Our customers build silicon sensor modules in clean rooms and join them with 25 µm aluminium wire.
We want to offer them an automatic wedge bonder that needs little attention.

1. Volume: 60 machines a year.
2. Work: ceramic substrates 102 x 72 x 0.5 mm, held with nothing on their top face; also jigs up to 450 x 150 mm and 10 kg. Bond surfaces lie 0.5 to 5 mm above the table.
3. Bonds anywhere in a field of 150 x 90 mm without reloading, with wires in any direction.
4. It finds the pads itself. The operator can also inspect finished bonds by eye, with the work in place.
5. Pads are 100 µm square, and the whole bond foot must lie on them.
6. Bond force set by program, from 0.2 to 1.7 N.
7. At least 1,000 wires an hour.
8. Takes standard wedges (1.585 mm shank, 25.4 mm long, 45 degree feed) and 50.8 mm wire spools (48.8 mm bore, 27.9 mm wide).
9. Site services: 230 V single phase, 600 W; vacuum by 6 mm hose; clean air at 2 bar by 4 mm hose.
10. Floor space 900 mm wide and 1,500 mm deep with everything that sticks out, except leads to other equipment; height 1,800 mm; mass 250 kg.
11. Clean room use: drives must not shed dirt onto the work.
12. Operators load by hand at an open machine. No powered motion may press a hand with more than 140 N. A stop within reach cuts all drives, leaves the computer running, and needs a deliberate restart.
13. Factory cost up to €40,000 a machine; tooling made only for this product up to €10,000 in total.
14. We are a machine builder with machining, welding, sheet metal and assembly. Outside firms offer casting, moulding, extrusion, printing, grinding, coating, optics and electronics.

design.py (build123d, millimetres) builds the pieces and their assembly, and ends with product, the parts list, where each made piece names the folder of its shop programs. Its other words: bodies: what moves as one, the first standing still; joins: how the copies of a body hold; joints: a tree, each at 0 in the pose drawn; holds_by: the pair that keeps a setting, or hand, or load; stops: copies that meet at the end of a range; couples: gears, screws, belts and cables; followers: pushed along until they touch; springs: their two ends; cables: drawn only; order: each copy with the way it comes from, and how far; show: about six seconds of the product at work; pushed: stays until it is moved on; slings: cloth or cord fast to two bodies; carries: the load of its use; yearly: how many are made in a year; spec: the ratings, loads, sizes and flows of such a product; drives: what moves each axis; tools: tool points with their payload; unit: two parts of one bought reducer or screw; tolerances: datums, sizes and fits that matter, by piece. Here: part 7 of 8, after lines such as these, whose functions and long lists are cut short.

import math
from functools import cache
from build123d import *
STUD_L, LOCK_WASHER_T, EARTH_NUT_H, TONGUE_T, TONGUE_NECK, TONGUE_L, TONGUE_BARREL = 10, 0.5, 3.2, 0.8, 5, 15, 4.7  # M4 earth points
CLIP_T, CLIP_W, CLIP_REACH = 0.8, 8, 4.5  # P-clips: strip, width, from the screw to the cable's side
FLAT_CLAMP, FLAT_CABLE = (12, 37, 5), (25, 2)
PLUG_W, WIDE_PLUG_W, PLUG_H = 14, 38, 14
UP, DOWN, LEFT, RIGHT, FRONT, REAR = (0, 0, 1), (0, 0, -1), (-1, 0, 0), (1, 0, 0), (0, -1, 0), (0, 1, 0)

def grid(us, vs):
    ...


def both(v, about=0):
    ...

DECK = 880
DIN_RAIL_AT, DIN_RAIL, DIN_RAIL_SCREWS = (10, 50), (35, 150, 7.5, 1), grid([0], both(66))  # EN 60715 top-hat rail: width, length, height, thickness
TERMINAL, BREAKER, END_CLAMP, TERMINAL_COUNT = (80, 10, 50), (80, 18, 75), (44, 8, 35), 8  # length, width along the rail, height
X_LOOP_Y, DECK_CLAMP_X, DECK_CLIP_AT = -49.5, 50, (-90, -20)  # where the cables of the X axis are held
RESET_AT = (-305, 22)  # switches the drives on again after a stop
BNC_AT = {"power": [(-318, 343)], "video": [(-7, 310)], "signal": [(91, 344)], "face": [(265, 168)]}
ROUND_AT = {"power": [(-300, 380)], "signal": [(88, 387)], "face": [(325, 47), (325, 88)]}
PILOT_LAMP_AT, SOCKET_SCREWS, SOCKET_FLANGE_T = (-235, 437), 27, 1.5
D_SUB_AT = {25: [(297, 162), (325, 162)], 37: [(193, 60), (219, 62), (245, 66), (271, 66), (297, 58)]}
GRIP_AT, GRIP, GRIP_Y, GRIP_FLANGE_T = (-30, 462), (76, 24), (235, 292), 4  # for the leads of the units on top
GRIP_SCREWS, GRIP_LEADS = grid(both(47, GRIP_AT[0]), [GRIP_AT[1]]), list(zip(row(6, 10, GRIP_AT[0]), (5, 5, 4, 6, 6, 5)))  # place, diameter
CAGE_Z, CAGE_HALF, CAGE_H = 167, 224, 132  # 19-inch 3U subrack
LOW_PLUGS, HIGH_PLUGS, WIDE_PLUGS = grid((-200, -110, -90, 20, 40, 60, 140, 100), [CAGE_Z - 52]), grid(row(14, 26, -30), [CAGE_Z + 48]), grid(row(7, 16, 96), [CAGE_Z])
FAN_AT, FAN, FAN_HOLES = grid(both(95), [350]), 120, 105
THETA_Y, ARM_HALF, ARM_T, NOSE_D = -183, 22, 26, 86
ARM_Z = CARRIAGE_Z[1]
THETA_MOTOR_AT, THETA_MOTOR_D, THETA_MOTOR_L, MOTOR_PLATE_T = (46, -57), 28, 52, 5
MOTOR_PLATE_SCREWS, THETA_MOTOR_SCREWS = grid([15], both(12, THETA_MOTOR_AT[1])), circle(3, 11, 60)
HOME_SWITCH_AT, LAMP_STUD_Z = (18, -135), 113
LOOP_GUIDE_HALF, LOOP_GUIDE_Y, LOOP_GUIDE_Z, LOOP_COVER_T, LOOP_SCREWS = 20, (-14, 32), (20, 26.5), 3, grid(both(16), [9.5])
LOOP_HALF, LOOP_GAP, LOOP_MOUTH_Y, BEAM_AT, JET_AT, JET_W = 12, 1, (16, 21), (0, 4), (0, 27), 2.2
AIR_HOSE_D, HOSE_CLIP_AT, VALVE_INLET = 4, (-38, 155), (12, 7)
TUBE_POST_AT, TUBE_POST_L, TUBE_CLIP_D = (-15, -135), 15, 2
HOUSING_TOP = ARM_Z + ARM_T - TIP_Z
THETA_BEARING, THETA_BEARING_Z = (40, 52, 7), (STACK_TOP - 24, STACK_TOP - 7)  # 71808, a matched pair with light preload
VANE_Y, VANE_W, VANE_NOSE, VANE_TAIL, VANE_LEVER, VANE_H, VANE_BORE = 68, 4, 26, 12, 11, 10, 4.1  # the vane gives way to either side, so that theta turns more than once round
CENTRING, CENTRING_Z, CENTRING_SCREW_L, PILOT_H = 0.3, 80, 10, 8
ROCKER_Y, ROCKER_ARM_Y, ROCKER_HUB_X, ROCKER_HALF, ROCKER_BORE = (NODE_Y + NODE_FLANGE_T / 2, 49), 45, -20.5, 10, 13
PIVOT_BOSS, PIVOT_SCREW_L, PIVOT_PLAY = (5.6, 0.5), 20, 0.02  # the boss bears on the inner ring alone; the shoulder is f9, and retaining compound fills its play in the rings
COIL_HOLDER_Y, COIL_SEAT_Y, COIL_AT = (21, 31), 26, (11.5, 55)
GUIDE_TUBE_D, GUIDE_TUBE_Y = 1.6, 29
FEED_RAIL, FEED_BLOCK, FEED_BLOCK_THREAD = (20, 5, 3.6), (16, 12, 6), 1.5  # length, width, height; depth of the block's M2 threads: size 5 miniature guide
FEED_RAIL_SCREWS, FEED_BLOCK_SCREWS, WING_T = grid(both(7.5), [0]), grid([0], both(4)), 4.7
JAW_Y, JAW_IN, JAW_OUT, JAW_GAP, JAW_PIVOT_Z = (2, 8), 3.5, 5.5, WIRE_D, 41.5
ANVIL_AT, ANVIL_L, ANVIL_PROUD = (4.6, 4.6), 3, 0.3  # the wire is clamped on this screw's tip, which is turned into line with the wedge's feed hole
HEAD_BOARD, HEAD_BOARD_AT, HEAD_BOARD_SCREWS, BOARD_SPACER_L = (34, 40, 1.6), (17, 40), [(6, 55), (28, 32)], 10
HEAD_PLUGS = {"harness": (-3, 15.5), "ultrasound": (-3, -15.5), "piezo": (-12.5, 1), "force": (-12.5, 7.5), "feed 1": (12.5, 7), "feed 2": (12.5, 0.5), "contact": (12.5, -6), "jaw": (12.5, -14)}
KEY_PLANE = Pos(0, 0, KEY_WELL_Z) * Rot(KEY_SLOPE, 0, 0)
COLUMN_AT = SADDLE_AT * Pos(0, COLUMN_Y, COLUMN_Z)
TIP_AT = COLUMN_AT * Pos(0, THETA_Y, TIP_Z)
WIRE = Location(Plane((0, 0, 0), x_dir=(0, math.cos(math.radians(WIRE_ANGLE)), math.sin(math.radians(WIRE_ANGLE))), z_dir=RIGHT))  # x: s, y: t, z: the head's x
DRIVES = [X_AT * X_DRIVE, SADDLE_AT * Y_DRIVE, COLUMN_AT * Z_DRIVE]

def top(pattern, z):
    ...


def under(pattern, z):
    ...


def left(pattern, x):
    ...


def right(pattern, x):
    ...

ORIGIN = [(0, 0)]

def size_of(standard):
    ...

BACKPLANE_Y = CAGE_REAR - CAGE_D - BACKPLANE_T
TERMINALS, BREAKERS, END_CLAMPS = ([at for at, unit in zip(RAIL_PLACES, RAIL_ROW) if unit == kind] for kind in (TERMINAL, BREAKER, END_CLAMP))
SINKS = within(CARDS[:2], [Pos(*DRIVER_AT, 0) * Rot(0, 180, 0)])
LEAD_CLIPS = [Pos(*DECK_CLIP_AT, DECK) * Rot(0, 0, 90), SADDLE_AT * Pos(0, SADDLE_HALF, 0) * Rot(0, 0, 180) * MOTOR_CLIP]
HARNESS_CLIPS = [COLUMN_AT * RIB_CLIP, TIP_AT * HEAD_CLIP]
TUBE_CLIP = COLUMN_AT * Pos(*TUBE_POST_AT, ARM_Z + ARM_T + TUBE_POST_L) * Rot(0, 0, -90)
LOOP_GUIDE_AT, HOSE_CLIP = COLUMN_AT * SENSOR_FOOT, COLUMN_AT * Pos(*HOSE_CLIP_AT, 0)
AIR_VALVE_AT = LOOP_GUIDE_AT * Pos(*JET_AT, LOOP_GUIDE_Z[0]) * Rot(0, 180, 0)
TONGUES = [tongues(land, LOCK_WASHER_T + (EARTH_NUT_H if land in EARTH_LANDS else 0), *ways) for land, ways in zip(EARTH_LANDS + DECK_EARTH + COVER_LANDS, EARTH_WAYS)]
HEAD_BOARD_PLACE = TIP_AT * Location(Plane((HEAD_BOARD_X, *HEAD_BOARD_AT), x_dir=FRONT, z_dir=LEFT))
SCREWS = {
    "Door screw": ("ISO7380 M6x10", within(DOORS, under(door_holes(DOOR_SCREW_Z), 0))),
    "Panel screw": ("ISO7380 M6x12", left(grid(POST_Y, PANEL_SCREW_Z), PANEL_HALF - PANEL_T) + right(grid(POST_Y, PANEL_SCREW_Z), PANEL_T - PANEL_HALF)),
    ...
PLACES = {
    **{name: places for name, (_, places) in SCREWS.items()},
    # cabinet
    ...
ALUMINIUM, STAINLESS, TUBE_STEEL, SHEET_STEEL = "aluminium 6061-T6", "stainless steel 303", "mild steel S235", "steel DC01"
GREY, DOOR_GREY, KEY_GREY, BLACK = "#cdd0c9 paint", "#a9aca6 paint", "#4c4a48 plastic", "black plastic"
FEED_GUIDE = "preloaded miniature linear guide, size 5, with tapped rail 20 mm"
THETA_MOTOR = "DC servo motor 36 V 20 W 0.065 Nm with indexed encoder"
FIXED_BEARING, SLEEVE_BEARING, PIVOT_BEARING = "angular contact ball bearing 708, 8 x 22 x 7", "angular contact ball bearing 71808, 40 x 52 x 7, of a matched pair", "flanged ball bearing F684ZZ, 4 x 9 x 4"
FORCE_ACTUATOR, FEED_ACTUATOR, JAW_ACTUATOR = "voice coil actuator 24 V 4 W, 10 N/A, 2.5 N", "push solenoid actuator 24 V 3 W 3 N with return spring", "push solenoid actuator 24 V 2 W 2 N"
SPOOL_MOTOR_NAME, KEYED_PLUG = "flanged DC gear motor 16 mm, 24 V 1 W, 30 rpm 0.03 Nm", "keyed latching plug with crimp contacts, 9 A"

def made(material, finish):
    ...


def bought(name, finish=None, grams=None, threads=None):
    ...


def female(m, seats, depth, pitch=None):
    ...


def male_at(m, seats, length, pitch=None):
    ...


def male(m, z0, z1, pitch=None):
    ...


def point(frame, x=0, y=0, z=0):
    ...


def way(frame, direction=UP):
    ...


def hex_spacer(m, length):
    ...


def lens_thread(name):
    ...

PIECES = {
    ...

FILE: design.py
    "Cover screw": bought(SCREWS["Cover screw"][0], "blackened steel"),
    "Link plate": made("stainless steel 304", "stainless steel"),
    "Link socket": bought("latching panel socket, 25 poles, 5 A", "#8c8c78 plastic", 12),
    "Link plug": bought("latching plug, 25 poles, 5 A", "#8c8c78 plastic", 13),
    # theta axis
    "Theta bearing outer": bought(SLEEVE_BEARING, "steel", 20),
    "Theta bearing inner": bought(SLEEVE_BEARING, "steel", 13),
    "Outer spacer": made(STAINLESS, "stainless steel"),
    "Inner spacer": made(STAINLESS, "stainless steel"),
    "Theta sleeve": dict(made(STAINLESS, "stainless steel"), threads=male(THETA_BEARING[0], HOUSING_TOP + 9, HOUSING_TOP, 1)),
    "Sleeve nut": bought("precision ring nut M40 x 1 with set screws", "blackened steel", 26, female(THETA_BEARING[0], top(ORIGIN, 7), 7, 1)),
    "Stop pin": bought("ISO2338 4x20"),
    "Stop vane": made(STAINLESS, "stainless steel"),
    "Vane screw": bought("shoulder screw 4 x 10, M3", "steel", 1.8, male(3, -VANE_H, -VANE_H - 5.5)),
    "Vane dowel": bought("ISO2338 4x12"),
    "Harness clip": bought("nylon P-clip 5 mm, M3", BLACK, 0.4),
    "Cap ring": made(STAINLESS, "chrome"),
    "Theta pulley": made(ALUMINIUM, "aluminium"),
    "Drum": made(ALUMINIUM, "aluminium"),
    "Motor plate": made(ALUMINIUM, "aluminium"),
    "Theta motor": bought(THETA_MOTOR, "steel", 130, female(3, under(THETA_MOTOR_SCREWS, 0), 4.5)),
    "Theta rotor": bought(THETA_MOTOR, "steel", 40),
    "Theta motor plug": bought(KEYED_PLUG, "white plastic", 2),
    "Theta pinion": bought("flanged timing pulley T2.5, 20 teeth", "brass", 16, female(3, right([(0, -4.5)], 6), 4)),
    "Theta belt": dict(bought("timing belt 10 T2.5 / 420", "black rubber", 6), material="rubber"),
    "Spool motor": bought(SPOOL_MOTOR_NAME, "steel", 24),
    "Spool motor shaft": bought(SPOOL_MOTOR_NAME, "steel", 3),
    "Spool holder": made("acetal (POM)", BLACK),
    "Spool cap": made("acetal (POM)", BLACK),
    "Wire spool": bought("spool of 25 um AlSi1 bonding wire, 50.8 mm type", "aluminium", 10),
    "Slack sensor": bought("laser fork sensor for fine wire, 24 V", BLACK, 12),
    "Loop guide": made(ALUMINIUM, "nickel"),
    "Loop cover": made("acrylic", "clear"),
    "Air valve": bought("elbow needle valve M5 with lock nut and sealing ring, for 4 mm hose, 0 to 40 l/min", "nickel", 6, male(5, 0, -4)),
    "Hose clip": bought("nylon P-clip 4 mm, M3", BLACK, 0.3),
    "Tube post": hex_spacer(3, TUBE_POST_L),
    "Tube clip": bought("nylon P-clip 2 mm, M3", BLACK, 0.2),
    "Left lamp arm": bought("ball-jointed light guide holder M4, left", "#1b1928 paint", 40, male_at(4, left([(0, LAMP_STUD_Z)], -NOSE_D / 2), 7) + lens_thread("left")),
    "Right lamp arm": bought("ball-jointed light guide holder M4, right", "#1b1928 paint", 45, male_at(4, right([(0, LAMP_STUD_Z)], NOSE_D / 2), 7) + lens_thread("right")),
    "Focusing lens": bought("focusing lens for a light guide", "black paint", 25, male(14, 22, 0, 0.75)),
    # bond head
    "Head flange": made(ALUMINIUM, "black anodised"),
    "Flange dowel": bought("ISO2338 3x10"),
    "Tube eye": made(STAINLESS, "stainless steel"),
    "Head bracket": made(ALUMINIUM, "nickel"),
    "Pivot bearing outer": bought(PIVOT_BEARING, "steel", 1),
    "Pivot bearing inner": bought(PIVOT_BEARING, "steel", 0.4),
    "Pivot spring": made("spring steel", "steel"),
    "Pivot screw": bought("shoulder screw 4 x 20, M3", "steel", 2.7, male(3, -PIVOT_SCREW_L, -PIVOT_SCREW_L - 5.5)),
    "Rocker": made(ALUMINIUM, "nickel"),
    "Horn dowel": bought("ISO2338 2x5"),
    "Horn": made("titanium grade 2", "steel"),
    "Piezo stack": bought("stack of four PZT-8 rings with electrodes, 100 kHz 4 W", "#cfc7a0 paint", 5),
    "Bolt sleeve": bought("PTFE insulating sleeve 4 x 5 x 12.5", "white plastic", 0.2),
    "Back mass": made(STAINLESS, "stainless steel"),
    "Wedge": bought("tungsten carbide bonding wedge 1.585 x 25.4, 45 degree feed", "steel"),
    "Coil holder": made(ALUMINIUM, "black anodised"),
    "Force magnet": bought(FORCE_ACTUATOR, "steel", 24, female(3, under(ORIGIN, 0), 4)),
    "Force coil": bought(FORCE_ACTUATOR, "copper", 4, female(2, top(ORIGIN, ROCKER_ARM_Y - COIL_SEAT_Y), 5)),
    "Touchdown contact": bought("insulated contact screw M3 x 25 with gold tip, 5 V", "brass", 1.2, male(3, 0, -25)),
    "Contact nut": bought("ISO4032 M3"),
    "Force spring": made("spring steel", "steel"),
    "Jaw spring": made("spring steel", "steel"),
    "Spring screw nut": bought("ISO4032 M2"),
    "Solenoid mount": made(ALUMINIUM, "nickel"),
    "Feed rail": bought(FEED_GUIDE, "steel", 2.6, female(2, under(FEED_RAIL_SCREWS, 0), FEED_RAIL[2])),
    "Feed block": bought(FEED_GUIDE, "steel", 3.5, female(2, top(FEED_BLOCK_SCREWS, FEED_BLOCK[2]), FEED_BLOCK_THREAD)),
    "Feed solenoid": bought(FEED_ACTUATOR, "steel", 14, male(6, 0, -4.5)),
    "Feed plunger": bought(FEED_ACTUATOR, "steel", 2.3, female(2, under(ORIGIN, -5) + top(ORIGIN, 21), 5.5)),
    "Clamp carrier": made(ALUMINIUM, "nickel"),
    "Yoke": made(ALUMINIUM, "nickel"),
    "Fixed jaw": made("stainless steel 420", "stainless steel"),
    "Anvil screw": bought("endstone screw M1.6 x 3 with a flat sapphire and a locking patch", "steel", 0.04, male(1.6, 0, -ANVIL_L)),
    "Moving jaw": made("stainless steel 420", "stainless steel"),
    "Jaw pivot": bought("shoulder screw 3 x 12, M2", "steel", 0.9, male(2, -12, -15)),
    "Knuckle spring": made("spring steel", "steel"),
    "Jaw solenoid": bought(JAW_ACTUATOR, "brass", 4, male(4, 0, -2)),
    "Jaw plunger": bought(JAW_ACTUATOR, "steel", 0.8, female(1.6, under(ORIGIN, -JAW_OUT - JAW_IN), 5.5)),
    "Board spacer": hex_spacer(2.5, BOARD_SPACER_L),
    "Head board": made("FR4", "green"),
}


def each(*names):
    """All copies of these pieces; a name with a number, or a group, stands for itself."""
    return [copy for name in names for copy in ([f"{name}-{k + 1}" for k in range(len(PLACES[name]))] if name in PLACES else [name])]


def share(name, k, count):
    """The k-th of so many equal shares of a piece's copies."""
    size = len(PLACES[name]) // count
    return each(name)[k * size:(k + 1) * size]


def place_of(copy):
    name, _, number = copy.rpartition("-")
    return PLACES[name][int(number) - 1]


def put(*names, to=None, travel=60):
    """One step; "to" is the way back out."""
    return [{"put": each(*names), **({"from": list(to), "travel": travel} if to else {})}]


def by_way(names, *moves):
    """One step, with the moves that lead back out."""
    return [{"put": each(*names), "path": [list(move) for move in moves]}]


def fit(*names, travel=None, out=UP):
    """Each copy goes in along its own axis; those that point the same way go together."""
    steps = {}
    for copy in each(*names):
        name = copy.rpartition("-")[0]
        steps.setdefault((name, tuple(way(place_of(copy), out)), travel or (size_of(SCREWS[name][0])[1] + 6 if name in SCREWS else 25)), []).append(copy)
    return [{"put": copies, "from": list(direction), "travel": far} for (_, direction, far), copies in steps.items()]


def group(name, steps, to, travel=100):
    return [{"group": name, "steps": steps}, {"put": ["@" + name], "from": list(to), "travel": travel}]


def bearing(kind, number):
    return f"{kind} outer-{number}", f"{kind} inner-{number}"


def screw_drive(k, axis, motor, nut_carrier, nut_screws):
    """A screw with its bracket, bearings, coupling and motor, built on the bench."""
    far, near, n = way(DRIVES[k], RIGHT), way(DRIVES[k], LEFT), k + 1
    name, _, number = motor.rpartition("-")
    return [*put(f"{axis} ball screw", f"{axis} ball nut"), *put(nut_carrier, to=far, travel=300), *fit(*nut_screws),
            *group(f"{axis} thrust bearing", [*put(f"Drive bracket-{n}"), *put(*bearing("Fixed bearing", 2 * n - 1), to=far), *put(*bearing("Fixed bearing", 2 * n), to=far),
                                              *put(f"Bearing cap-{n}", to=far), *fit(*share("Bearing cap screw", k, 3))], near, 80),
            *put(f"Lock nut-{n}", to=near), *put(f"Coupling-{n}", to=near),
            *put(motor, f"{name} rotor-{number}", to=near), *fit(*share("Motor screw", k, 3))]


def flat_clamp(n):
    return fit(f"Flat cable clamp-{n}", *share("Flat clamp screw", n - 1, 4))


def heat_sink(n):
    return fit(f"Heat sink-{n}", *share("Button screw", n + 2, 5))


def earth_point(n):
    """The first five are screws with a nut of their own, the sixth is the deck's, and the rest are pressed studs."""
    first = sum(map(len, TONGUES[:n - 1]))
    stud = fit(f"Earth stud-{n}") if n < 6 else fit(f"Cover earth stud-{n - 6}", out=DOWN) if n > 6 else []
    stack = [f"Earth lock washer-{n}", *([f"Earth nut-{n}"] if n < 6 else []), *each("Ring tongue")[first:first + len(TONGUES[n - 1])], "Deck earth screw" if n == 6 else f"Tongue nut-{n - (n > 6)}"]
    return stud + [step for copy in stack for step in fit(copy, travel=16)]


def sockets(name, nut, *numbers):
    return fit(*[f"{piece}-{n}" for piece in (name, nut) for n in numbers])


def pairs(a, b, kind):
    return [[x, y, kind] for x, y in zip(each(a), each(b))]


def onto(name, host, kind):
    return [[copy, host, kind] for copy in each(name)]


WIRE_UP, WIRE_DOWN = way(WIRE, RIGHT), way(WIRE, LEFT)
KEYS_UP = way(KEY_PLANE)
ON_RAIL = ["End clamp-1", "Mains terminal-1", "Breaker-1", *each("Mains terminal")[1:], "End clamp-2"]
OWN_CARDS = each("Servo card", "Z servo card", "Theta servo card", "Solenoid card")

# Screws that have no lock nut get threadlocker. The feed rail is screwed tight last, with the clamp resting on its stop.
BOND_HEAD = [
    *put("Head bracket"), *put(*bearing("Pivot bearing", 1), to=LEFT), *put(*bearing("Pivot bearing", 2), to=RIGHT),
    *group("rocker", [*put("Rocker"), *put("Horn dowel", to=FRONT)], RIGHT), *fit("Pivot spring", out=DOWN), *fit("Pivot screw", travel=35),
    *group("transducer", [*put("Horn"), *put("Bolt sleeve", to=REAR), *put("Piezo stack", to=REAR), *put("Back mass", to=REAR), *fit("Transducer bolt")], FRONT), *fit("Horn screw"),
    *group("wire clamp", [
        *put("Solenoid mount"), *fit("Tail screw"), *put("Feed solenoid", "Feed plunger", to=WIRE_UP), *put("Clamp carrier", to=WIRE_DOWN), *fit("Carrier screw"), *put("Yoke", to=WIRE_UP), *fit("Yoke screw"),
        *put("Fixed jaw", to=RIGHT), *fit("Jaw screw", "Anvil screw", "Spring screw nut-3"), *put("Jaw solenoid", "Jaw plunger", to=LEFT), *put("Feed rail", "Feed block", to=LEFT), *fit("Feed block screw"),
        *put("Moving jaw", to=RIGHT), *fit("Knuckle spring", "Jaw pivot", "Jaw plunger screw"), *fit("Jaw spring", "Jaw spring screw")], FRONT),
    *fit("Mount screw", "Feed rail screw"), *put("Wedge", to=DOWN), *fit("Wedge screw"),
    *group("force coil", [*put("Coil holder"), *put("Force magnet", "Force coil", to=REAR), *fit("Force magnet screw", "Touchdown contact", "Contact nut", "Spring screw nut-1", "Spring screw nut-2")], RIGHT),
    *group("head flange", [*put("Head flange"), *put(*each("Flange dowel")[1:], to=DOWN), *fit("Tube eye")], UP),
    *fit("Head bracket screw", "Coil holder screw", "Force coil screw"), *fit("Force spring", "Force spring screw", "Rocker stop screw"),
    *fit("Board spacer"), *put("Head board", to=LEFT), *fit("Board screw"),
]

ORDER = [
    # the welded body
    *put("Side rail-1"), *put("Post-3", to=FRONT), *put("Post-4", to=REAR), *put("Cross beam-1", "Cross beam-2", to=RIGHT), *put("Side rail-2", to=RIGHT), *put("Post-1", to=FRONT), *put("Post-2", to=REAR),
    *put("Foot plate", to=DOWN), *put("Side beam", to=UP), *put("Cross beam-3", "Cross beam-4", "Cross beam-5", to=UP), *put("Console bracket", to=FRONT), *put("Beam cap", to=REAR),
    *fit("Door keeper", out=DOWN),
    *group("front frame", [*put("Tower front frame"), *fit("Face nut")], UP, 60), *group("rear frame", [*put("Tower rear frame"), *fit("Cage nut", "Rear frame nut")], UP, 60), *put("Tower shell", to=UP, travel=620),
    *put("Console floor", to=UP), *group("console", [*put("Console"), *put("Pad plate", to=DOWN)], UP), *put("Right cheek", to=RIGHT), *put("Left cheek", to=LEFT),
    *fit("Reset button", travel=35), *fit("Round socket nut-3", travel=160), *fit("Tube nut", "Post nut", "Isolator nut"), *earth_point(5), *put("Foot nut", to=DOWN), *put("Levelling foot", to=DOWN, travel=80),
    # supplies
    {"group": "supplies", "steps": [*put("Floor tray"), *put("Servo supply", "Auxiliary supply", "Logic supply", "Transformer", "Contactor", to=UP), *fit("Supply screw", "Transformer bolt"), *earth_point(1), *earth_point(2), *earth_point(3),
                                    *group("terminals", [*put("DIN rail"), *[step for copy in ON_RAIL for step in put(copy, to=FRONT, travel=DIN_RAIL[1])]], UP), *fit(*each("Earth stud")[-2:], *each("Earth nut")[-2:])]},
    *by_way(["@supplies"], (0, 0, 40), (720, 0, 0)), *fit("Tray screw"),
    *group("front panel", [*put("Front panel"), *earth_point(9)], FRONT),
    *group("rear panel", [*put("Rear panel"), *fit("Inlet nut", "Vacuum inlet", "Air inlet", "Vacuum inlet nut"), *earth_point(4), *fit("Mains inlet", travel=90), *fit("Inlet screw")], REAR),
    *[step for k, (x, y) in enumerate(grid((1, -1), (1, -1))) for step in by_way(share("Panel screw", k, 4), (-20 * x, 0, 0), (0, 100 * y, 0), (120 * x, 0, 0))],
    # tower: the backplane is plugged through the front frame before the face goes on
    *put("Beacon", "Beacon lens", to=UP), *by_way(["Beacon nut"], (0, 0, -310), (0, 120, 0)),
    *by_way(["Fan"], (0, 0, CAGE_Z - FAN_AT[0][1]), (0, 120, 0)), *fit("Fan screw"),
    *group("cage", [*put("Card cage"), *put("Backplane board", to=FRONT), *fit("Backplane screw")], REAR, 220), *fit("Cage screw"), *fit("Backplane plug", "Wide backplane plug", travel=100),
    *group("face", [*put("Tower face"), *fit("Small D socket", "Large D socket", "Flanged socket", "Lock post", "Socket screw", "D socket nut"), *sockets("BNC socket", "BNC nut", 4)], FRONT),
    *group("power module", [*put("Power module panel"), *sockets("BNC socket", "BNC nut", 1), *sockets("Round socket", "Round socket nut", 1), *fit("Pilot lamp", "Pilot lamp nut")], FRONT),
    *group("video module", [*put("Video module panel"), *sockets("BNC socket", "BNC nut", 2)], FRONT),
    *group("signal module", [*put("Signal module panel"), *sockets("BNC socket", "BNC nut", 3), *sockets("Round socket", "Round socket nut", 2)], FRONT),
    *put("Blank module panel", "Drive module panel", "Name plate", to=FRONT), *fit("Face screw", "Module screw"),
    *group("disk drive", [*put("Drive tray"), *fit("Drive tray nut"), *put("Disk drive", to=UP), *fit("Disk drive screw")], REAR, 300), *fit("Drive tray screw"),
    *[step for n, card in enumerate(OWN_CARDS, 1) for step in group(card, [*put(card), *fit(f"Card plug-{n}"), *(heat_sink(n) if n <= len(SINKS) else [])], REAR, 200)],
    *put("Motion card", "Vision card", "Processor card", to=REAR, travel=200), *put("Card retainer", to=REAR), *fit("Retainer screw", "Back spacer"),
    *put("Cord grip", to=REAR), *fit("Cord grip screw"), *group("tower back", [*put("Tower back"), *earth_point(10)], REAR), *fit("Back screw"),

    # the deck, built on the bench: X axis, Y axis and work table
    {"group": "deck", "steps": [
        *put("Base plate"), *fit("Deck grommet"), *earth_point(6), *flat_clamp(1), *fit("Lead clip-1", "Clip screw-1"), *put("X base dowel", to=UP), *put("X base", to=UP), *fit("X base screw"),
        *put("X rail", to=UP), *fit("X rail screw"), *put("X block-3", "X block-4", to=LEFT, travel=300), *put("X block-1", "X block-2", to=LEFT, travel=200),
        *put("Limit switch-1", "Limit switch-2", to=UP), *fit("Switch screw-1", "Switch screw-2", *share("Bracket dowel", 0, 4)),
        *group("X drive", [*screw_drive(0, "X", "Table motor-1", "Nut bracket-1", share("Ball nut screw", 0, 2)), *put(*bearing("End bearing", 1), to=RIGHT)], UP), *fit(*share("Bracket screw", 0, 3)),
        *group("X right end", [*put("X bearing plate"), *fit("Right buffer", *share("Button screw", 2, 5))], RIGHT, 80), *group("X left end", [*put("X motor plate"), *fit("Left buffer")], LEFT, 100), *fit("X plate screw"),
        *group("saddle", [*put("Saddle"), *put("Bellows plate-1", to=LEFT), *put("Bellows plate-2", to=RIGHT), *fit("Bellows screw"), *flat_clamp(2), *flat_clamp(3)], UP), *fit("X block screw", *share("Nut bracket screw", 0, 2)),
        *put("Y rail", to=UP), *fit("Y rail screw"), *put("Y block-2", "Y block-4", to=FRONT, travel=300), *put("Y block-1", "Y block-3", to=FRONT, travel=200),
        *put("Limit switch-3", "Limit switch-4", to=UP), *fit("Switch screw-3", "Switch screw-4", *share("Bracket dowel", 1, 4)),
        *group("Y drive", [*screw_drive(1, "Y", "Table motor-2", "Nut bracket-2", share("Ball nut screw", 1, 2)), *put(*bearing("End bearing", 2), to=FRONT)], UP), *fit(*share("Bracket screw", 1, 3)),
        *group("Y front end", [*put("Y bearing plate"), *fit("Front buffer")], FRONT, 50), *group("Y rear end", [*put("Y motor plate"), *fit("Rear buffer", "Lead clip-2", "Clip screw-2")], REAR, 50), *fit("Y plate screw"),
        *put("Y slide", to=UP), *put("Column dowel", to=UP), *fit("Y block screw", *share("Nut bracket screw", 1, 2)),
        *group("loop arm", [*put("Loop arm"), *flat_clamp(4)], RIGHT, 60), *fit("Loop arm screw"), *put("Slide skirt", to=LEFT), *fit(*share("Cover screw", 2, 3)),
        *put("Left bellows", "Right bellows", "Front bellows", "Rear bellows", to=UP, travel=80), *put("Regulator", "Regulator knob", to=UP), *fit("Regulator screw", "Duct post"), *put("Duct cover", to=UP), *fit("Duct screw"),
        *put("Table shim", to=UP), *group("work table", [
            *put("Subframe"), *put("Table pillar", to=DOWN), *fit("Upper pillar screw", "Hose fitting"), *put("Vacuum seal", to=UP), *put("Work plate", to=UP), *fit("Work plate screw"),
            *put("Table bar", to=DOWN), *fit("Lower pillar screw"),
            *group("stop button", [*put("Stop plate"), *put("Stop legend", to=RIGHT), *put("Stop button", "Stop mushroom", to=RIGHT), *put("Stop contacts", to=LEFT)], RIGHT, 70), *fit("Stop plate screw")], UP, 140),
        *fit("Table bar screw")]},
    *fit("Isolator"), *by_way(["@deck"], (0, 0, 22), (0, -700, 0)), *fit("Isolator screw"),
    # column
    *group("column", [
        *put("Column face"), *put("Z rail", to=FRONT), *fit("Z rail screw"), *put("Z block-1", "Z block-3", to=UP, travel=100), *put("Z block-2", "Z block-4", to=UP),
        *put("Limit switch-5", to=REAR), *fit("Switch screw-5", *share("Bracket dowel", 2, 4)),
        *group("Z drive", screw_drive(2, "Z", "Z motor-1", "Nut arm-1", each("Z nut screw")), REAR), *fit(*share("Bracket screw", 2, 3)), *fit("Spring anchor-1"),
        *put("Column web", to=REAR), *fit("Web screw"),
        *group("column foot", [*put("Column foot"), *fit("Lower buffer", "Hose clip", "Clip screw-6"), *put("Link plate", to=REAR), *fit("Link plate screw", "Link socket", "Link socket screw")], DOWN), *fit("Column screw"),
        *group("carriage", [*put("Z carriage"), *put("Z rib", to=FRONT), *fit("Rib back screw", "Harness clip-1", "Clip screw-3"), *put("Housing dowel", to=UP)], FRONT), *fit("Z block screw", "Nut arm screw")], UP, 200),
    *fit("Column foot screw"),
    # theta axis
    {"group": "theta axis", "steps": [
        *put("Theta housing"), *put("Vane dowel", to=DOWN), *put(*bearing("Theta bearing", 1), to=UP), *put("Outer spacer", "Inner spacer", to=UP), *put(*bearing("Theta bearing", 2), to=UP),
        *group("theta sleeve", [*put("Theta sleeve"), *put("Stop pin", to=FRONT)], DOWN, 80), *put("Sleeve nut", to=UP), *put("Cap ring", to=UP), *fit("Cap ring screw"), *fit("Limit switch-6", "Switch screw-6"),
        *put("Stop vane", to=DOWN), *fit("Vane screw"),
        *put("Theta pulley", to=DOWN), *put("Drum", to=DOWN), *fit("Drum screw"), *put("Flange dowel-1", to=DOWN),
        *group("theta motor", [*put("Motor plate"), *put("Theta motor", "Theta rotor", to=UP), *fit("Theta motor screw"), *put("Theta pinion", to=DOWN), *fit("Pinion screw")], RIGHT), *fit("Motor plate screw"),
        {"put": ["Theta belt-1"], "in_place": "wound"},
        *put("Spool motor", "Spool motor shaft", to=LEFT), *fit("Spool motor screw", "Spool holder", "Spool hub screw"), *fit("Wire spool", "Spool cap", travel=40), *fit("Spool screw"),
        *fit("Slack sensor", "Sensor screw", "Tube post", "Tube clip", "Clip screw-5"),
        *group("loop guide", [*put("Loop guide"), *fit("Air valve")], UP, 50), *put("Loop cover", to=UP, travel=50), *fit("Loop guide screw"),
        *group("bond head", BOND_HEAD, DOWN, 20), *fit("Flange screw"), *fit("Centring screw", travel=22), *fit("Harness clip-2", "Clip screw-4")]},
    *by_way(["@theta axis"], (0, 0, 8), (0, -200, 0)), *fit("Housing screw", "Rib top screw", "Theta motor plug", "Link plug"),
    # optics and cover
    *fit(*share("Bracket dowel", 3, 4)), *group("camera arm", [
        *put("Camera arm"), *fit("Spring anchor-2", "Upper buffer"), *group("lens", [*put("Lens tube"), *put("Focus ring", to=DOWN, travel=70)], UP, 80), *fit("Lens screw"),
        *put("Lamp post", to=REAR), *fit("Lamp post screw"), *put("Camera", to=UP)], UP),
    *fit("Camera arm screw"), {"put": ["Lift spring-1"], "path": [[0, 0, 0.01], [-70, 0, 0]]}, *fit("Camera plug"),
    *put("Left lamp arm", to=LEFT), *put("Right lamp arm", to=RIGHT), *fit("Focusing lens", travel=30),
    *group("head cover", [*put("Head cover"), *put("Head cover side-1", to=LEFT), *put("Head cover side-2", to=RIGHT)], UP, 230), *fit(*share("Cover screw", 0, 3), *share("Cover screw", 1, 3)),
    # console and stand
    {"group": "keyboard", "steps": [*put("Keyboard housing"), *fit("Keyboard insert"), *put("Function keypad", "Number keypad", to=KEYS_UP), *fit("Keypad screw", "Trackball key", "Key nut")]},
    *by_way(["@keyboard"], (0, 0, 52), (0, -150, 0)),
    *put("Trackball case", "Trackball", to=UP), *fit("Keyboard screw"), *put("Spool cup", "Wrist pad", to=UP),
    *put("Rail spacer", to=DOWN), *put("Stand rail", to=DOWN), *fit("Stand rail screw"), *put("Stand carriage", to=LEFT, travel=180),
    *[step for k in (1, 2) for step in group(f"rail stop {k}", [*put(f"Rail stop-{k}"), *fit(f"Rail stop pad-{k}", *share("Button screw", k - 1, 5))], DOWN)], *fit("Rail stop screw"),
    *put("Stand foot", to=DOWN), *fit("Stand foot screw"), *fit("Stand lock screw", travel=35), *put("Stand post", to=UP), *fit("Stand post screw"), *put("Stand collar", to=UP, travel=200), *fit("Collar screw"),
    *put("Stand block", to=UP, travel=200), *fit("Clamp knob-1"), *put("Stop ring", to=UP, travel=120), *fit("Stop ring screw"), *put("Boom", to=LEFT, travel=160), *fit("Boom screw"),
    *put("Focus mount", "Microscope", to=LEFT, travel=100), *fit("Clamp knob-2", "End cap", "End cap screw"),
    # units on top, plugs and doors
    *put("Monitor", "Picture tube", to=UP), *put("Light source", "Light knob", "Light switch", to=UP), *put("Generator", "Generator knob", "Generator switch", to=UP),
    *fit("Guide ferrule"), *[step for k, plug in enumerate(each("Host plug", "Axis plug")) for step in group(plug, [*put(plug), *fit(*share("Jack screw", k, 4), travel=50)], FRONT, 15)],
    *fit("Video plug", "Lamp plug", "Ultrasound plug", travel=15),
    *group("right door", [*put("Side door-1"), *earth_point(7)], RIGHT, 40), *group("left door", [*put("Side door-2"), *earth_point(8)], LEFT, 40), *fit("Door latch", "Door screw"), *put("Coupon", to=UP, travel=10),
]

JOINS = [
    # MIG welds of the body, dressed where they show
    *[[f"Post-{post}", f"{name}-{side}", "weld"] for name in ("Side rail", "Side beam") for post, side in ((1, 2), (2, 2), (3, 1), (4, 1))],
    *[[f"Cross beam-{k}", f"{'Side rail' if k < 3 else 'Side beam'}-{side}", "weld"] for k in range(1, 6) for side in (1, 2)],
    *[[f"Foot plate-{plate}", f"Post-{post}", "weld"] for plate, post in ((1, 3), (2, 4), (3, 1), (4, 2))],
    *pairs("Console bracket", "Side beam", "weld"), *pairs("Beam cap", "Side beam", "weld"),
    *[[f"Door keeper-{k + 1}", host, "weld"] for k, host in enumerate(("Post-2", "Post-1", "Side rail-2", "Side rail-2", "Post-3", "Post-4", "Side rail-1", "Side rail-1"))],
    ["Tower front frame-1", "Cross beam-4", "weld"], ["Tower rear frame-1", "Cross beam-5", "weld"], ["Tower shell-1", "Tower front frame-1", "weld"], ["Tower shell-1", "Tower rear frame-1", "weld"],
    *onto("Console bracket", "Console floor-1", "weld"), ["Console-1", "Console floor-1", "weld"], *onto("Pad plate", "Console-1", "weld"),
    *[[cheek, host, "weld"] for cheek in ("Right cheek-1", "Left cheek-1") for host in ("Console-1", "Tower shell-1")],
    *onto("Head cover side", "Head cover-1", "weld"),  # TIG
    *onto("X base dowel", "Base plate-1", "press"), *onto("Column dowel", "Y slide-1", "press"), *onto("Housing dowel", "Z carriage-1", "press"), ["Flange dowel-1", "Drum-1", "press"],
    *[[dowel, "Head flange-1", "press"] for dowel in each("Flange dowel")[1:]], ["Tube eye-1", "Head flange-1", "glue"],
    *[[dowel, host, "press"] for k, host in enumerate(("X base-1", "Saddle-1", "Column face-1", "Column face-1")) for dowel in share("Bracket dowel", k, 4)],
    ["Stop pin-1", "Theta sleeve-1", "press"], *onto("Vane dowel", "Theta housing-1", "press"),
    *[[plug, card, "solder"] for plug, card in zip(each("Card plug"), OWN_CARDS)],
    *[[copy, "DIN rail-1", "clamp"] for copy in ON_RAIL],
    *onto("Keyboard insert", "Keyboard housing-1", "press"),  # melted in
    ["Spool cup-1", "Console-1", "glue"], *pairs("Wrist pad", "Pad plate", "glue"),
    # each plug also has its own bayonet, ring nut, latch or set screw
    ["Video plug-1", "BNC socket-4", "press"],
    ["Lamp plug-1", "Round socket-1", "press"], ["Ultrasound plug-1", "Round socket-2", "press"], ["Camera plug-1", "Camera-1", "press"], ["Guide ferrule-1", "Light source-1", "press"],
    ["Link plug-1", "Link socket-1", "press"], ["Theta motor plug-1", "Theta motor-1", "press"], *onto("Backplane plug", "Backplane board-1", "press"), *onto("Wide backplane plug", "Backplane board-1", "press"),
    *[[unit, "Tower shell-1", "rests"] for unit in ("Monitor-1", "Light source-1", "Generator-1")], ["Coupon-1", "Work plate-1", "rests"],
    *pairs("Coupling", "Table motor rotor", "clamp"), ["Coupling-3", "Z motor rotor-1", "clamp"], *[[f"Coupling-{k + 1}", f"{axis} ball screw-1", "clamp"] for k, axis in enumerate("XYZ")],
    ["End bearing inner-1", "X ball screw-1", "press"], ["End bearing inner-2", "Y ball screw-1", "press"], *onto("Pivot bearing outer", "Head bracket-1", "press"),
    *onto("Pivot bearing inner", "Pivot screw-1", "glue"),  # retaining compound, which sets while the spring preloads the bearings
    ["Left bellows-1", "X motor plate-1", "glue"], ["Right bellows-1", "X bearing plate-1", "glue"], ["Front bellows-1", "Y bearing plate-1", "glue"],  # hook-and-loop tape at both ends, so that they come off
    ["Left bellows-1", "Bellows plate-1", "glue"], ["Right bellows-1", "Bellows plate-2", "glue"], ["Left bellows-1", "Saddle-1", "glue"], ["Right bellows-1", "Saddle-1", "glue"], ["Front bellows-1", "Y slide-1", "glue"],
    ["Rear bellows-1", "Y motor plate-1", "glue"], ["Rear bellows-1", "Y slide-1", "glue"],
    *onto("Deck grommet", "Base plate-1", "press"), *onto("Drive tray nut", "Drive tray-1", "press"),
    *[[stud, cover, "press"] for stud, cover in zip(each("Cover earth stud"), each("Side door", "Front panel", "Tower back"))],
    *onto("Face nut", "Tower front frame-1", "press"), *onto("Cage nut", "Tower rear frame-1", "press"), *onto("Rear frame nut", "Tower rear frame-1", "press"), *onto("Inlet nut", "Rear panel-1", "press"),
    *[[nut, tube, "crimp"] for nut, tube in zip(each("Post nut", "Tube nut"), [f"Post-{k}" for k in (1, 1, 2, 2, 3, 3, 4, 4)] + ["Cross beam-1", "Cross beam-2"] * 2)],
    *[[nut, f"Side beam-{k}", "crimp"] for nut, k in zip(each("Isolator nut"), (1, 1, 2, 2))],
    *onto("Horn dowel", "Rocker-1", "press"), ["Tail screw-1", "Solenoid mount-1", "glue"],  # locking varnish, once the tail is set
]

def cable(d, finish, *path):
    """The path names a body, then the points that this body carries; the cable runs smoothly through them."""
    bodies, points = [], []
    for entry in path:
        if isinstance(entry, str):
            body = entry
        else:
            bodies.append(body)
            points.append(Vector(entry))
    legs = [(b - a).normalized() for a, b in zip(points, points[1:])]
    ways = [legs[0], *[Vector(*[2 * u * v / (u + v) if u * v > 0 else 0 for u, v in zip(a, b)]) + (a + b) * 0.05 for a, b in zip(legs, legs[1:])], legs[-1]]
    return {"d": d, "finish": finish, "through": [[body, list(at), [round(v, 3) for v in along.normalized()]] for body, at, along in zip(bodies, points, ways)]}


def from_backplane(plug, *path):
    x, z = plug
    return ("frame", (x, BACKPLANE_Y - PLUG_H, DECK + z), (x, BACKPLANE_Y - PLUG_H - 4, DECK + z), *path)


def to_socket(plug, socket, depth=12):
    """From the backplane to the inner end of a socket in the tower's face."""
    (x, z), (u, v) = plug, socket
    return from_backplane(plug, ((x + u) / 2, (BACKPLANE_Y - PLUG_H + depth) / 2, DECK + (z + v) / 2), (u, depth + 2, DECK + v), (u, depth, DECK + v))


def on_head(*points):
    return [tuple(point(TIP_AT, *at)) for at in points]


def on_column(*points):
    return [tuple(point(COLUMN_AT, *at)) for at in points]


def through(clip, d, sense=1):
    """In at one side of a P-clip, and out at the other."""
    return [tuple(point(clip, CLIP_REACH + d / 2, sense * y, CLIP_T + d / 2)) for y in both(CLIP_W / 2 + 2)]


def beside(offset, path):
    return [entry if isinstance(entry, str) else tuple(round(v + by, 1) for v, by in zip(entry, offset)) for entry in path]


def head_plug(name, out=0, aside=0):
    """A point over a plug of the head board."""
    u, v = HEAD_PLUGS[name]
    return tuple(point(HEAD_BOARD_PLACE, u + math.copysign(aside, u), v, HEAD_BOARD[2] + 2.9 + out))


def from_head_board(name):
    """Out of its plug and round the board's edge."""
    return ("theta", head_plug(name), head_plug(name, 1), head_plug(name, 6.5, 6), head_plug(name, 0, 12.5))


def twin(finish, *path):
    """Two wires side by side."""
    return [cable(1.2, finish, *beside([side] * 3, path)) for side in both(0.35)]


def up_to_backplane(k, *path):
    """From the cabinet, behind the cross beam."""
    x = LOW_PLUGS[k][0]
    return ("frame", *path, (x, 50, 780), (x, 50, 965), *from_backplane(LOW_PLUGS[k])[:0:-1])


def roof_lead(k, outside, inside):
    """From a unit on top, round the tower's rear edge and in through the cord grip."""
    (x, d), z = GRIP_LEADS[k], DECK + GRIP_AT[1]
    return cable(d, BLACK_LEAD, "frame", *outside, (x, 330, z + 30), *[(x, y, z) for end in GRIP_Y[::-1] for y in both(-5, end)], *inside)


def tongue_end(stud, k=0):
    return [tuple(point(TONGUES[stud][k], x, 0, TONGUE_BARREL / 2)) for x in (TONGUE_NECK + 1, TONGUE_L, TONGUE_L + 6)]


def earth_lead(start, end, *path):
    """From one ring tongue to another."""
    return cable(3, EARTH_LEAD, "frame", *tongue_end(*start), *path, *tongue_end(end)[::-1])


def terminal(k, side, level=1):
    """Down into a level of one of the mains terminals, on its left (-1) or right (1) side."""
    x, z = side * (TERMINAL[0] / 2 - 5 - 10 * level), TERMINAL[2] - 10 * (2 - level)
    return [tuple(point(TERMINALS[k], x, 0, z + rise)) for rise in (26, 0)]


def breaker_end(side):
    return [tuple(point(BREAKERS[0], side * (BREAKER[0] / 2 - 5), 0, BREAKER[2] - 10 + rise)) for rise in (16, 0)]


GREY_LEAD, BLACK_LEAD, WHITE_LEAD, EARTH_LEAD = "#84878a rubber", "black rubber", "#e4e4de rubber", "#9ab52a rubber"
# One unbroken PTFE tube takes the wire from the loop guide to the horn. It swivels in its clip as theta turns, and both mouths lie in the open:
# a vacuum hose held to the lower one draws the wire through.
WIRE_TUBE = ("carriage", *on_column((-36, -140.5, 143)), *through(TUBE_CLIP, TUBE_CLIP_D), *on_column((-1, -148, 149), (0, -164, 151), (0, -177, 140), (0, -177, 116), (0, -183, 88)),
             "theta", *on_head(*[(0, 0, z) for z in both(-4, CENTRING_Z)], (0, 3, 69), (0, 14, 60), (0, 26, 52), *[(0, GUIDE_TUBE_Y, z) for z in (45, 42, 33, 31.5)], (0, 28, 28.5)))
SLACK_LOOP = [tuple(point(LOOP_GUIDE_AT, side * x, y, LOOP_GUIDE_Z[1] - LOOP_GAP / 2)) for side in (-1, 1) for x, y in ((22, 18.5), (15, 17.5), (11.2, 13), (10.5, 3), (5, -5))[::-side]]
# 235 mm hang free between the clips on rib and head, and wrap round the drum either way: 210 mm are needed at 185 degrees.
HEAD_LOOP = ("slide", (-121, -46, 1042), (-131, -128, 1070), (-132, -196, 1102), "carriage", (-127, -231, 1098), (-100, -238, 1093), *through(HARNESS_CLIPS[0], 5),
             *on_head((-16, 119, 83), (-48, 113, 82), (-92, 100, 82), (-100, 68, 82)), "theta", *on_head((-68, 52, 82), (-30, 46, 85), (-12, 42, 85)), *through(HARNESS_CLIPS[1], 5, -1), *on_head((-16, 44, 58)))
MOTOR_PLUG_Z = COLUMN_AT.position.Z + ARM_Z + THETA_MOTOR_L + PLUG_H
# Rails
#   230 V, 6 A fuses and switch in the inlet: by the first terminal to the 630 VA transformer. Its secondary's line goes through the 3 A breaker, and its neutral is linked to earth
#     at the second terminal. Bridges carry both on to six terminals, one for each three-core lead: the three supplies, generator, light source and monitor.
#   Earth comes to the tray's first stud; leads go on from the other two to the terminals' earth level, rear panel, tower, deck, both doors and the front panel, and from the tower to its back.
#   36 V 8.9 A, servo supply: through the contactor to four servo cards (DRV8871). Each limits the current, and has a slow fuse in its motor's lead:
#     X and Y 0.6 A and 2.5 A (motors 2.1 A), which is 85 N; Z 0.38 A and 1 A (1.1 A), which is 103 N; theta 2.1 A and 1 A (0.8 A, 2.1 A peak).
#     Even at the motors' 2.1 A, where the X and Y drivers would lose 4 W, copper planes, vias and a heat sink, 18 K/W in all, would keep them at 112 C in air of 40 C.
#   24 V 4.5 A, auxiliary supply: the contactor's coil; the solenoid card for the force coil (regulated, 0 to 0.25 A), feed and jaw solenoids,
#     spool motor, vacuum valve, beacon and lamps; fans, proximity switches, the slack sensor, the head board.
#   The stop button drops the contactor, and so does the motion card when an axis lags or jams; only the reset button pulls it in again. Its other poles, on the multicore
#     to the backplane, break the 24 V of force coil, solenoids and spool motor and the generator's trigger, and its feedback contact goes to the motion card.
#   5 V 10 A and +-12 V, logic supply: processor, motion and vision cards, camera, disk drive, keys, trackball, the four encoders.
# Encoders, switches and the slack sensor go to the motion card in the motors' cables; the spool motor shares theta's. No axis has a brake: the lift spring holds the head clear of the work when the drives are cut.
CABLES = [
    # mains and rails in the cabinet
    cable(6, BLACK_LEAD, "frame", (-180, 216, 205), (-180, 205, 205), (-130, 140, 205), (-40, 40, 190), *terminal(0, -1)),
    cable(5, BLACK_LEAD, "frame", *terminal(0, 1)[::-1], (65, 30, 190), (105, 60, 176), (105, 60, 162)),  # primary
    cable(3, "#6b4226 rubber", "frame", (105, 35, 162), (105, 35, 174), (75, 15, 190), *breaker_end(1)),  # secondary
    cable(3, "#2a4ab0 rubber", "frame", (110, 20, 162), (110, 20, 174), (70, 0, 188), *terminal(1, 1)),
    cable(3, "#6b4226 rubber", "frame", *breaker_end(-1)[::-1], (-17, -2, 184), *terminal(1, -1, 2)),
    cable(3, EARTH_LEAD, "frame", *terminal(1, -1)[::-1], (-20, -7, 162), *terminal(1, -1, 0)),
    cable(3, EARTH_LEAD, "frame", *tongue_end(1, 3), (35, 135, 112), (48, 60, 158), *terminal(0, 1, 0)),
    cable(3, EARTH_LEAD, "frame", (-180, 216, 180), (-180, 208, 180), (-140, 180, 150), (-30, 168, 104), *tongue_end(0)[::-1]),
    earth_lead((1, 0), 3, (45, 212, 125), (-70, 266, 157)),
    earth_lead((1, 1), 4, (92, 176, 130), (0, 170, 300), (-215, 200, 760), (-222, 232, 832), (-234, 254, 838)),
    earth_lead((1, 2), 5, (50, 125, 130), (10, 110, 260), (-140, -40, 740), (-150, -40, 835), (-168, -40, 858)),
    earth_lead((2, 0), 6, (75, -284, 108), (200, -300, 135), (300, -200, 140), (348, -90, 190)),  # with slack to lift the door off
    earth_lead((2, 1), 7, (-35, -288, 108), (-170, -330, 140), (-295, -250, 160), (-348, -90, 190)),
    earth_lead((2, 2), 8, (20, -335, 108), (10, -400, 135), (0, -440, 170)),
    earth_lead((4, 1), 9, (-272, 252, 878), (-278, 205, 895), (-278, 225, 925), (-270, 276, 905)),
    cable(5, BLACK_LEAD, "frame", *terminal(2, -1)[::-1], (-38, -8, 180), (-56, 70, 150), (-68, 100, 120), (-68, 100, 110)),
    cable(5, BLACK_LEAD, "frame", *terminal(3, -1)[::-1], (-40, -35, 180), (-80, -54, 155), (-96, -60, 120), (-96, -60, 110)),
    cable(5, BLACK_LEAD, "frame", *terminal(4, -1)[::-1], (-32, -65, 185), (-70, -180, 155), (-96, -200, 120), (-96, -200, 110)),
    cable(6, "#b02a22 rubber", "frame", (-68, 35, 110), (-68, 35, 120), (-30, 0, 225), (105, -125, 220), (140, -153, 164), (140, -153, 152)),
    cable(6, "#b02a22 rubber", *up_to_backplane(6, (140, -211, 152), (140, -211, 166), (140, -190, 300), (140, 40, 620))),
    cable(6, "#2a4ab0 rubber", *up_to_backplane(1, (-96, -104, 110), (-96, -104, 124), (-100, -85, 300), (-110, 40, 620))),
    cable(8, "#2a4ab0 rubber", *up_to_backplane(2, (-96, -244, 110), (-96, -244, 126), (-85, -200, 330), (-90, 35, 620))),
    cable(4, "#2a4ab0 rubber", "frame", (-96, -82, 110), (-96, -82, 118), (-60, -95, 165), (120, -145, 195), (160, -153, 162), (160, -153, 152)),
    cable(4, "#d9a521 rubber", "frame", (212, -455, 922), (208, -455, 922), (194, -450, 905), (200, -440, 872), (200, -420, 845), (198, -375, 815), (175, -260, 400), (160, -211, 166), (160, -211, 152)),
    cable(4, "#d9a521 rubber", "frame", (RESET_AT[0], -636, 847), (RESET_AT[0], -625, 847), (-295, -560, 844), (-270, -420, 842), (-200, -290, 790), (110, -215, 330), (150, -211, 166), (150, -211, 152)),
    cable(7, GREY_LEAD, *up_to_backplane(7, (150, -153, 152), (150, -153, 172), (135, -135, 300), (100, 40, 620))),
    # console, valve and tower
    cable(4, GREY_LEAD, *up_to_backplane(4, (39, -598, 867), (39, -598, 862), (39, -575, 842), (39, -420, 842), (39, -250, 800), (40, -40, 745), (40, 35, 750))),
    cable(4, GREY_LEAD, *up_to_backplane(5, (175, -598, 867), (175, -598, 862), (170, -575, 842), (150, -420, 842), (100, -250, 800), (60, -40, 745), (60, 35, 750))),
    cable(4, GREY_LEAD, *up_to_backplane(3, (-91, -561, 842), (-91, -550, 842), (-85, -420, 842), (-30, -250, 800), (20, -40, 745), (20, 35, 750))),
    cable(2, GREY_LEAD, "frame", (-56, -633, 867), (-56, -633, 862), (-56, -627, 848), (-62, -614, 842), (-66, -610, 842)),
    cable(4, BLACK_LEAD, *up_to_backplane(0, (-258, -186, 972), (-258, -176, 972), (-280, -135, 960), (-316, -115, 900), (-316, -115, 860), (-295, -106, 830), (-240, -50, 745), (-205, 30, 745))),
    *[cable(6, GREY_LEAD, *to_socket(plug, at, 9)) for plug, at in zip(WIDE_PLUGS, D_SUB_AT[37] + D_SUB_AT[25])],
    *[cable(5, GREY_LEAD, *to_socket(HIGH_PLUGS[k], at)) for k, at in zip((1, 13, 12), ROUND_AT["power"] + ROUND_AT["face"])],
    *[cable(4, BLACK_LEAD, *to_socket(HIGH_PLUGS[k], at)) for k, at in zip((0, 6, 9, 11), sum(BNC_AT.values(), []))],
    *twin(GREY_LEAD, *to_socket(HIGH_PLUGS[2], PILOT_LAMP_AT, 14)),
    cable(5, GREY_LEAD, *from_backplane(HIGH_PLUGS[10], (70, 55, 1125), (130, 110, 1190), (190, 190, 1260), (200, 160, 1288), (200, 150, 1288))),
    *twin(GREY_LEAD, *from_backplane(HIGH_PLUGS[7], (-12, 58, 1125), (15, 130, 1200), (30, 226, 1310), (40, 240, 1345), (40, 240, 1353))),
    *[lead for k, side in ((3, -1), (8, 1)) for lead in twin(BLACK_LEAD, *from_backplane(HIGH_PLUGS[k], (HIGH_PLUGS[k][0], 58, 1125), (side * 50, 130, 1165), (side * 41, 225, 1180), (side * 41, 240.5, 1180)))],
    # the units on top: the generator's mains, output and trigger, the light's mains, the monitor's mains and video
    roof_lead(0, [(-200, 232, 1412), (-200, 245, 1412), (-100, 292, 1408)], [(-80, 185, 1310), (-240, 170, 1135), (-245, 160, 800), (0, -25, 280), *terminal(5, 1)]),
    roof_lead(1, [(-125, 232, 1400), (-125, 245, 1400), (-70, 290, 1402)], [(-20, 150, 1315), (80, 50, 1270), (88, 18, 1267), (88, 12, 1267)]),
    roof_lead(2, [(-95, 232, 1420), (-95, 243, 1420), (-48, 290, 1412)], [(-35, 130, 1260), (-88, 55, 1130), *from_backplane(HIGH_PLUGS[4])[:0:-1]]),
    roof_lead(3, [(-25, 192, 1400), (-25, 205, 1400), (-25, 285, 1402)], [(20, 165, 1300), (240, 180, 1135), (245, 170, 800), (60, -35, 270), *terminal(6, 1)]),
    roof_lead(4, [(170, 278, 1425), (170, 290, 1425), (110, 325, 1430), (15, 322, 1418)], [(30, 185, 1310), (252, 200, 1140), (258, 185, 800), (70, -48, 270), *terminal(7, 1)]),
    roof_lead(5, [(145, 278, 1400), (145, 284, 1400), (105, 312, 1402), (25, 320, 1405)], [(10, 130, 1250), (-60, 54, 1130), *from_backplane(HIGH_PLUGS[5])[:0:-1]]),
    # X motor and switches
    cable(6, GREY_LEAD, "frame", (193, -34, 921), (193, -39, 915), (185, -48, 898), (150, -34, 887), (100, -27.5, 883.5), (-200, -27.5, 883.5), (-275, -60, 886), (-292, -120, 905), (-292, -145, 908), (-292, -152, 908)),
    cable(2.5, BLACK_LEAD, "frame", (-114, -165, 889), (-118, -165, 889), (-155, -145, 890), (-226, -145, 890), (-245, -152, 892), (-270, -153, 895), (-283, -155, 902)),
    cable(2.5, BLACK_LEAD, "frame", (66, -165, 889), (62, -165, 889), (35, -156, 889), (-125, -156, 889), (-155, -145, 893), (-226, -145, 893), (-245, -152, 896), (-270, -153, 899), (-283, -155, 905)),
    # Y motor and switches: 295 mm roll between two clips behind the X axis
    cable(6, GREY_LEAD, "frame", (219, -34, 923), (219, -39, 917), (211, -47, 897), (190, -26, 886), (140, -12.5, 884), *through(LEAD_CLIPS[0], 6), "saddle", (-180, -13, 886), (-231, -14, 937), (-180, -16, 989),
          *through(LEAD_CLIPS[1], 6), (-100, -15, 1000), (-69, -14, 1003), (-51, -15, 996), (-48, -21, 988), (-48, -22, 982)),
    *[cable(2.5, BLACK_LEAD, "saddle", (-92, y, 956), (-93, y, 956), (-104.5, y + 14, z), (-104.5, -85, z), (-98, -45, z), (-97, -30, z), (-92, -18, z + 2)) for y, z in ((-182, 958), (-292, 960.5))],
    # flat cable to the link on the Y slide, clamped at both ends of two rolling loops: 210 mm under the saddle for X, and 135 mm in the duct for Y
    cable(FLAT_CABLE[1], "#a9aba6 rubber", "frame", (245, -34, 927), (245, -39, 921), (240, -52, 897), (215, -56, 884), *[(x, X_LOOP_Y, 881) for x in (150, 58, 42)],
          "saddle", *[(x, X_LOOP_Y, z) for x, z in ((-42, 882), (-66, 906), (-42, 930.5), (-9, 932), (9, 932))], (19, -60, 931), *[(20, y, z) for y, z in ((-72, 930.5), (-78, 937), (-78, 952), (-85, 958), (-116, 957), (-134, 957))],
          "slide", *[(20, y, z) for y, z in ((-150, 958), (-163, 972), (-148, 986), (-94, 987), (-77, 987))], (12, -73, 987.5), (4, -72, 993), (3, -70, 1004), (8, -62, 1020), (26, -45, 1026), (30, -42, 1031), (30, -42, 1034)),
    # from the link's plug to the Z motor, its switch, the theta motor and the head
    cable(4, GREY_LEAD, "slide", (36, -48, 1050), (36, -48, 1055), (22, -35, 1072), (-8, -22, 1052), (-35, -32, 1038), (-55, -70, 1045), (-85, -110, 1110), (-130, -146, 1165), (-123, -170, 1195), (-103, -172, 1203), (-100, -172, 1203)),
    cable(2.5, BLACK_LEAD, "slide", (-46, -190.5, 1083), (-45, -190, 1083), (-37, -180, 1080), (-38, -160, 1062), (-45, -110, 1040), (-40, -34, 1031), (-5, -26, 1057), (12, -38, 1056), (16, -46, 1050)),
    cable(4, GREY_LEAD, "slide", (28, -48, 1050), (28, -48, 1054), (14, -38, 1070), (-7, -28, 1052), (-12, -50, 1034), (-11, -120, 1090), (-11, -195, 1170), (-14, -222, 1187), "carriage", (-20, -244, 1208), (-26, -260, 1203), (-26, -262, MOTOR_PLUG_Z)),
    cable(2.8, WHITE_LEAD, "slide", (22, -48, 1050), (22, -48, 1053), (10, -33, 1068), (-61, -21, 1041), *beside((0.7, 0, 0.7), HEAD_LOOP), *on_head((-40, 40, 58), (-54, 27, 56)), head_plug("harness", 4), head_plug("harness")),
    cable(1.8, BLACK_LEAD, "slide", (16, -54, 1050), (16, -54, 1053), (8, -35, 1073), (-61, -17, 1043), *beside((-1.1, 0, -1.1), HEAD_LOOP), *on_head((-44, 43, 47), (-56, 30, 30)), head_plug("ultrasound", 5), head_plug("ultrasound")),
    # home switch, spool motor and slack sensor
    cable(2.5, BLACK_LEAD, "carriage", (-49, -331, 1124.5), (-45, -330, 1124.5), (-38, -322, 1138), (-32, -290, 1185), (-26, -271, 1204), (-23, -264, 1199), (-23, -264, MOTOR_PLUG_Z)),
    *twin(BLACK_LEAD, "carriage", (-66, -270, 1140), (-49, -270, 1140), (-44.5, -273, 1150), (-43, -275, 1190), (-36, -267, 1203), (-31, -262, 1198), (-31, -262, MOTOR_PLUG_Z)),
    cable(2.5, BLACK_LEAD, "carriage", (-98, -320, 1150), (-98, -320, 1155), (-88, -314, 1164), (-58, -298, 1168), (-38, -281, 1192), (-31, -270, 1205), (-29, -264, 1199), (-29, -264, MOTOR_PLUG_Z)),
    # on the bond head: transducer, force coil, feed solenoids, jaw solenoid, and the contact with its way back from the rocker
    *twin("#b02a22 rubber", *from_head_board("piezo"), *on_head((-37, 54, 37)), "rocker", *on_head((-14, 56, 26), (-5.5, 55, 22))),
    *twin(BLACK_LEAD, *from_head_board("force"), *on_head((-30, 47, 52), (-8, 45, 53)), "rocker", *on_head((0, 42.5, 55), (4.1, 42.3, 55))),
    *twin("#2a4ab0 rubber", *from_head_board("feed 1"), (-103, -396, 1063), (-92, -394, 1064.5), (-87, -381, 1072), (-86.5, -372, 1069)),
    *twin("#2a4ab0 rubber", *from_head_board("feed 2"), (-104, -397, 1057), (-88, -390, 1065), (-86.5, -378, 1061)),
    *twin("#d9a521 rubber", *from_head_board("jaw"), (-106, -395, 1026), "clamp", (-92, -388, 1021), (-86, -386, 1022)),
    cable(1.2, WHITE_LEAD, *from_head_board("contact"), *on_head((-38, -13, 48), (-20, -9, 55), (-2, 2, 54), (8, 10, 47), (7, 16, 39.5), (6.5, 20, 38.5))),
    cable(1.2, WHITE_LEAD, "theta", head_plug("contact"), head_plug("contact", 1), *on_head((-53, 10, 33), (-52, 32, 32), (-44, 50, 32)), "rocker", *on_head((-26, 56, 27), (-16, 53, 24), (-16, 49, 24))),
    # bond wire: from the spool in a slack loop through the sensor, then through its tube, the horn and the clamp to the wedge; it is drawn thicker than its 25 um
    cable(GUIDE_TUBE_D, "clear", *WIRE_TUBE),
    cable(0.3, "aluminium", "carriage", *on_column((-48, -65, 141.8), (-48, -80, 139.5)), *SLACK_LOOP, *on_column((-44, -140, 139)), *WIRE_TUBE, *on_head((0, 22, 22), (0, 1, 1))),
    # air for the slack loop: 15 l/min pull it down with 0.1 mN, ten times what its bend resists; the hose is free behind the column for X and Y, and in front of it for Z
    cable(AIR_HOSE_D, "#3f6fb4 rubber", "frame", (-250, 270, 237.5), (-250, 255, 237.5), (-275, 120, 400), (-296, -80, 730), (-308, -118, 825), (-321, -124, 862), (-321, -124, 893), (-308, -80, 915), (-270, -25, 925),
          "slide", (-200, -6, 935), (-135, -7, 985), (-112, -9, 1020), (-105, -22, 1027), *through(HOSE_CLIP, AIR_HOSE_D, -1), *on_column((-15, 132, 12), (40, 122, 25), (61, 95, 45), (61, 30, 105), (61, -15, 118)),
          "carriage", *on_column((69, -48, 128), (70, -72, 145), (66, -78, 160), (64, -78, 169), (52, -78, 172.5), (42, -78, 167), (40, -79, 154), (26, -84, 145), (-15, -88, 144), (-32, -93, 143)),
          *[tuple(point(AIR_VALVE_AT, VALVE_INLET[0] + out, 0, VALVE_INLET[1])) for out in (3, -5)]),
    # camera, lamp and ultrasound leads
    cable(5, GREY_LEAD, "optics", (-59, -396, 1403), (-59, -396, 1416), (-84, -396, 1440), (-146, -390, 1407), (-192, -380, 1328), "slide", (-180, -365, 1247), (-135, -336, 1195), (-152, -230, 1150), (-151, -50, 1094), (-115, -15, 1080),
          "frame", (205, -20, 1087), (274, -49, 1062), (306, -61, 1001), (281, -73, 940), (254, -84, 983), (258, -76, 1035), (265, -52, 1048), (265, -44, 1048)),
    cable(8, GREY_LEAD, "frame", (-300, -48, 1260), (-300, -57, 1263), (-301, -89, 1292), (-323, -147, 1304), (-304, -255, 1275), "slide", (-211, -342, 1215), (-131, -353, 1192), "optics", (-102, -335, 1203), (-94, -295, 1211), (-78, -272, 1211)),
    cable(5, "#a3a6a4 rubber", "frame", (88, -25, 1215), (87, -26, 1203), (118, -26, 1129), (92, -25, 1077), "slide", (31, -23, 1089), (-18, -23, 1119), (-60, -20, 1114), (-64, -12, 1073), (-11, -22, 1073), (24, -36, 1082), (43, -50, 1060), (43, -51, 1050)),
    # the twin light guide
    cable(8, GREY_LEAD, "frame", (3, -26.5, 1434), (0, -35, 1432), (-19, -75, 1400), (-60, -90, 1321), "slide", (-63, -42, 1222), (-20, -32, 1181), (19, -85, 1168), (24, -190, 1170), (40, -280, 1165),
          "carriage", (23, -395, 1168), (-16, -451, 1180), (-74, -475, 1188), (-124, -468, 1185), (-183, -428, 1164), (-181, -420, 1144), (-177, -420, 1137)),
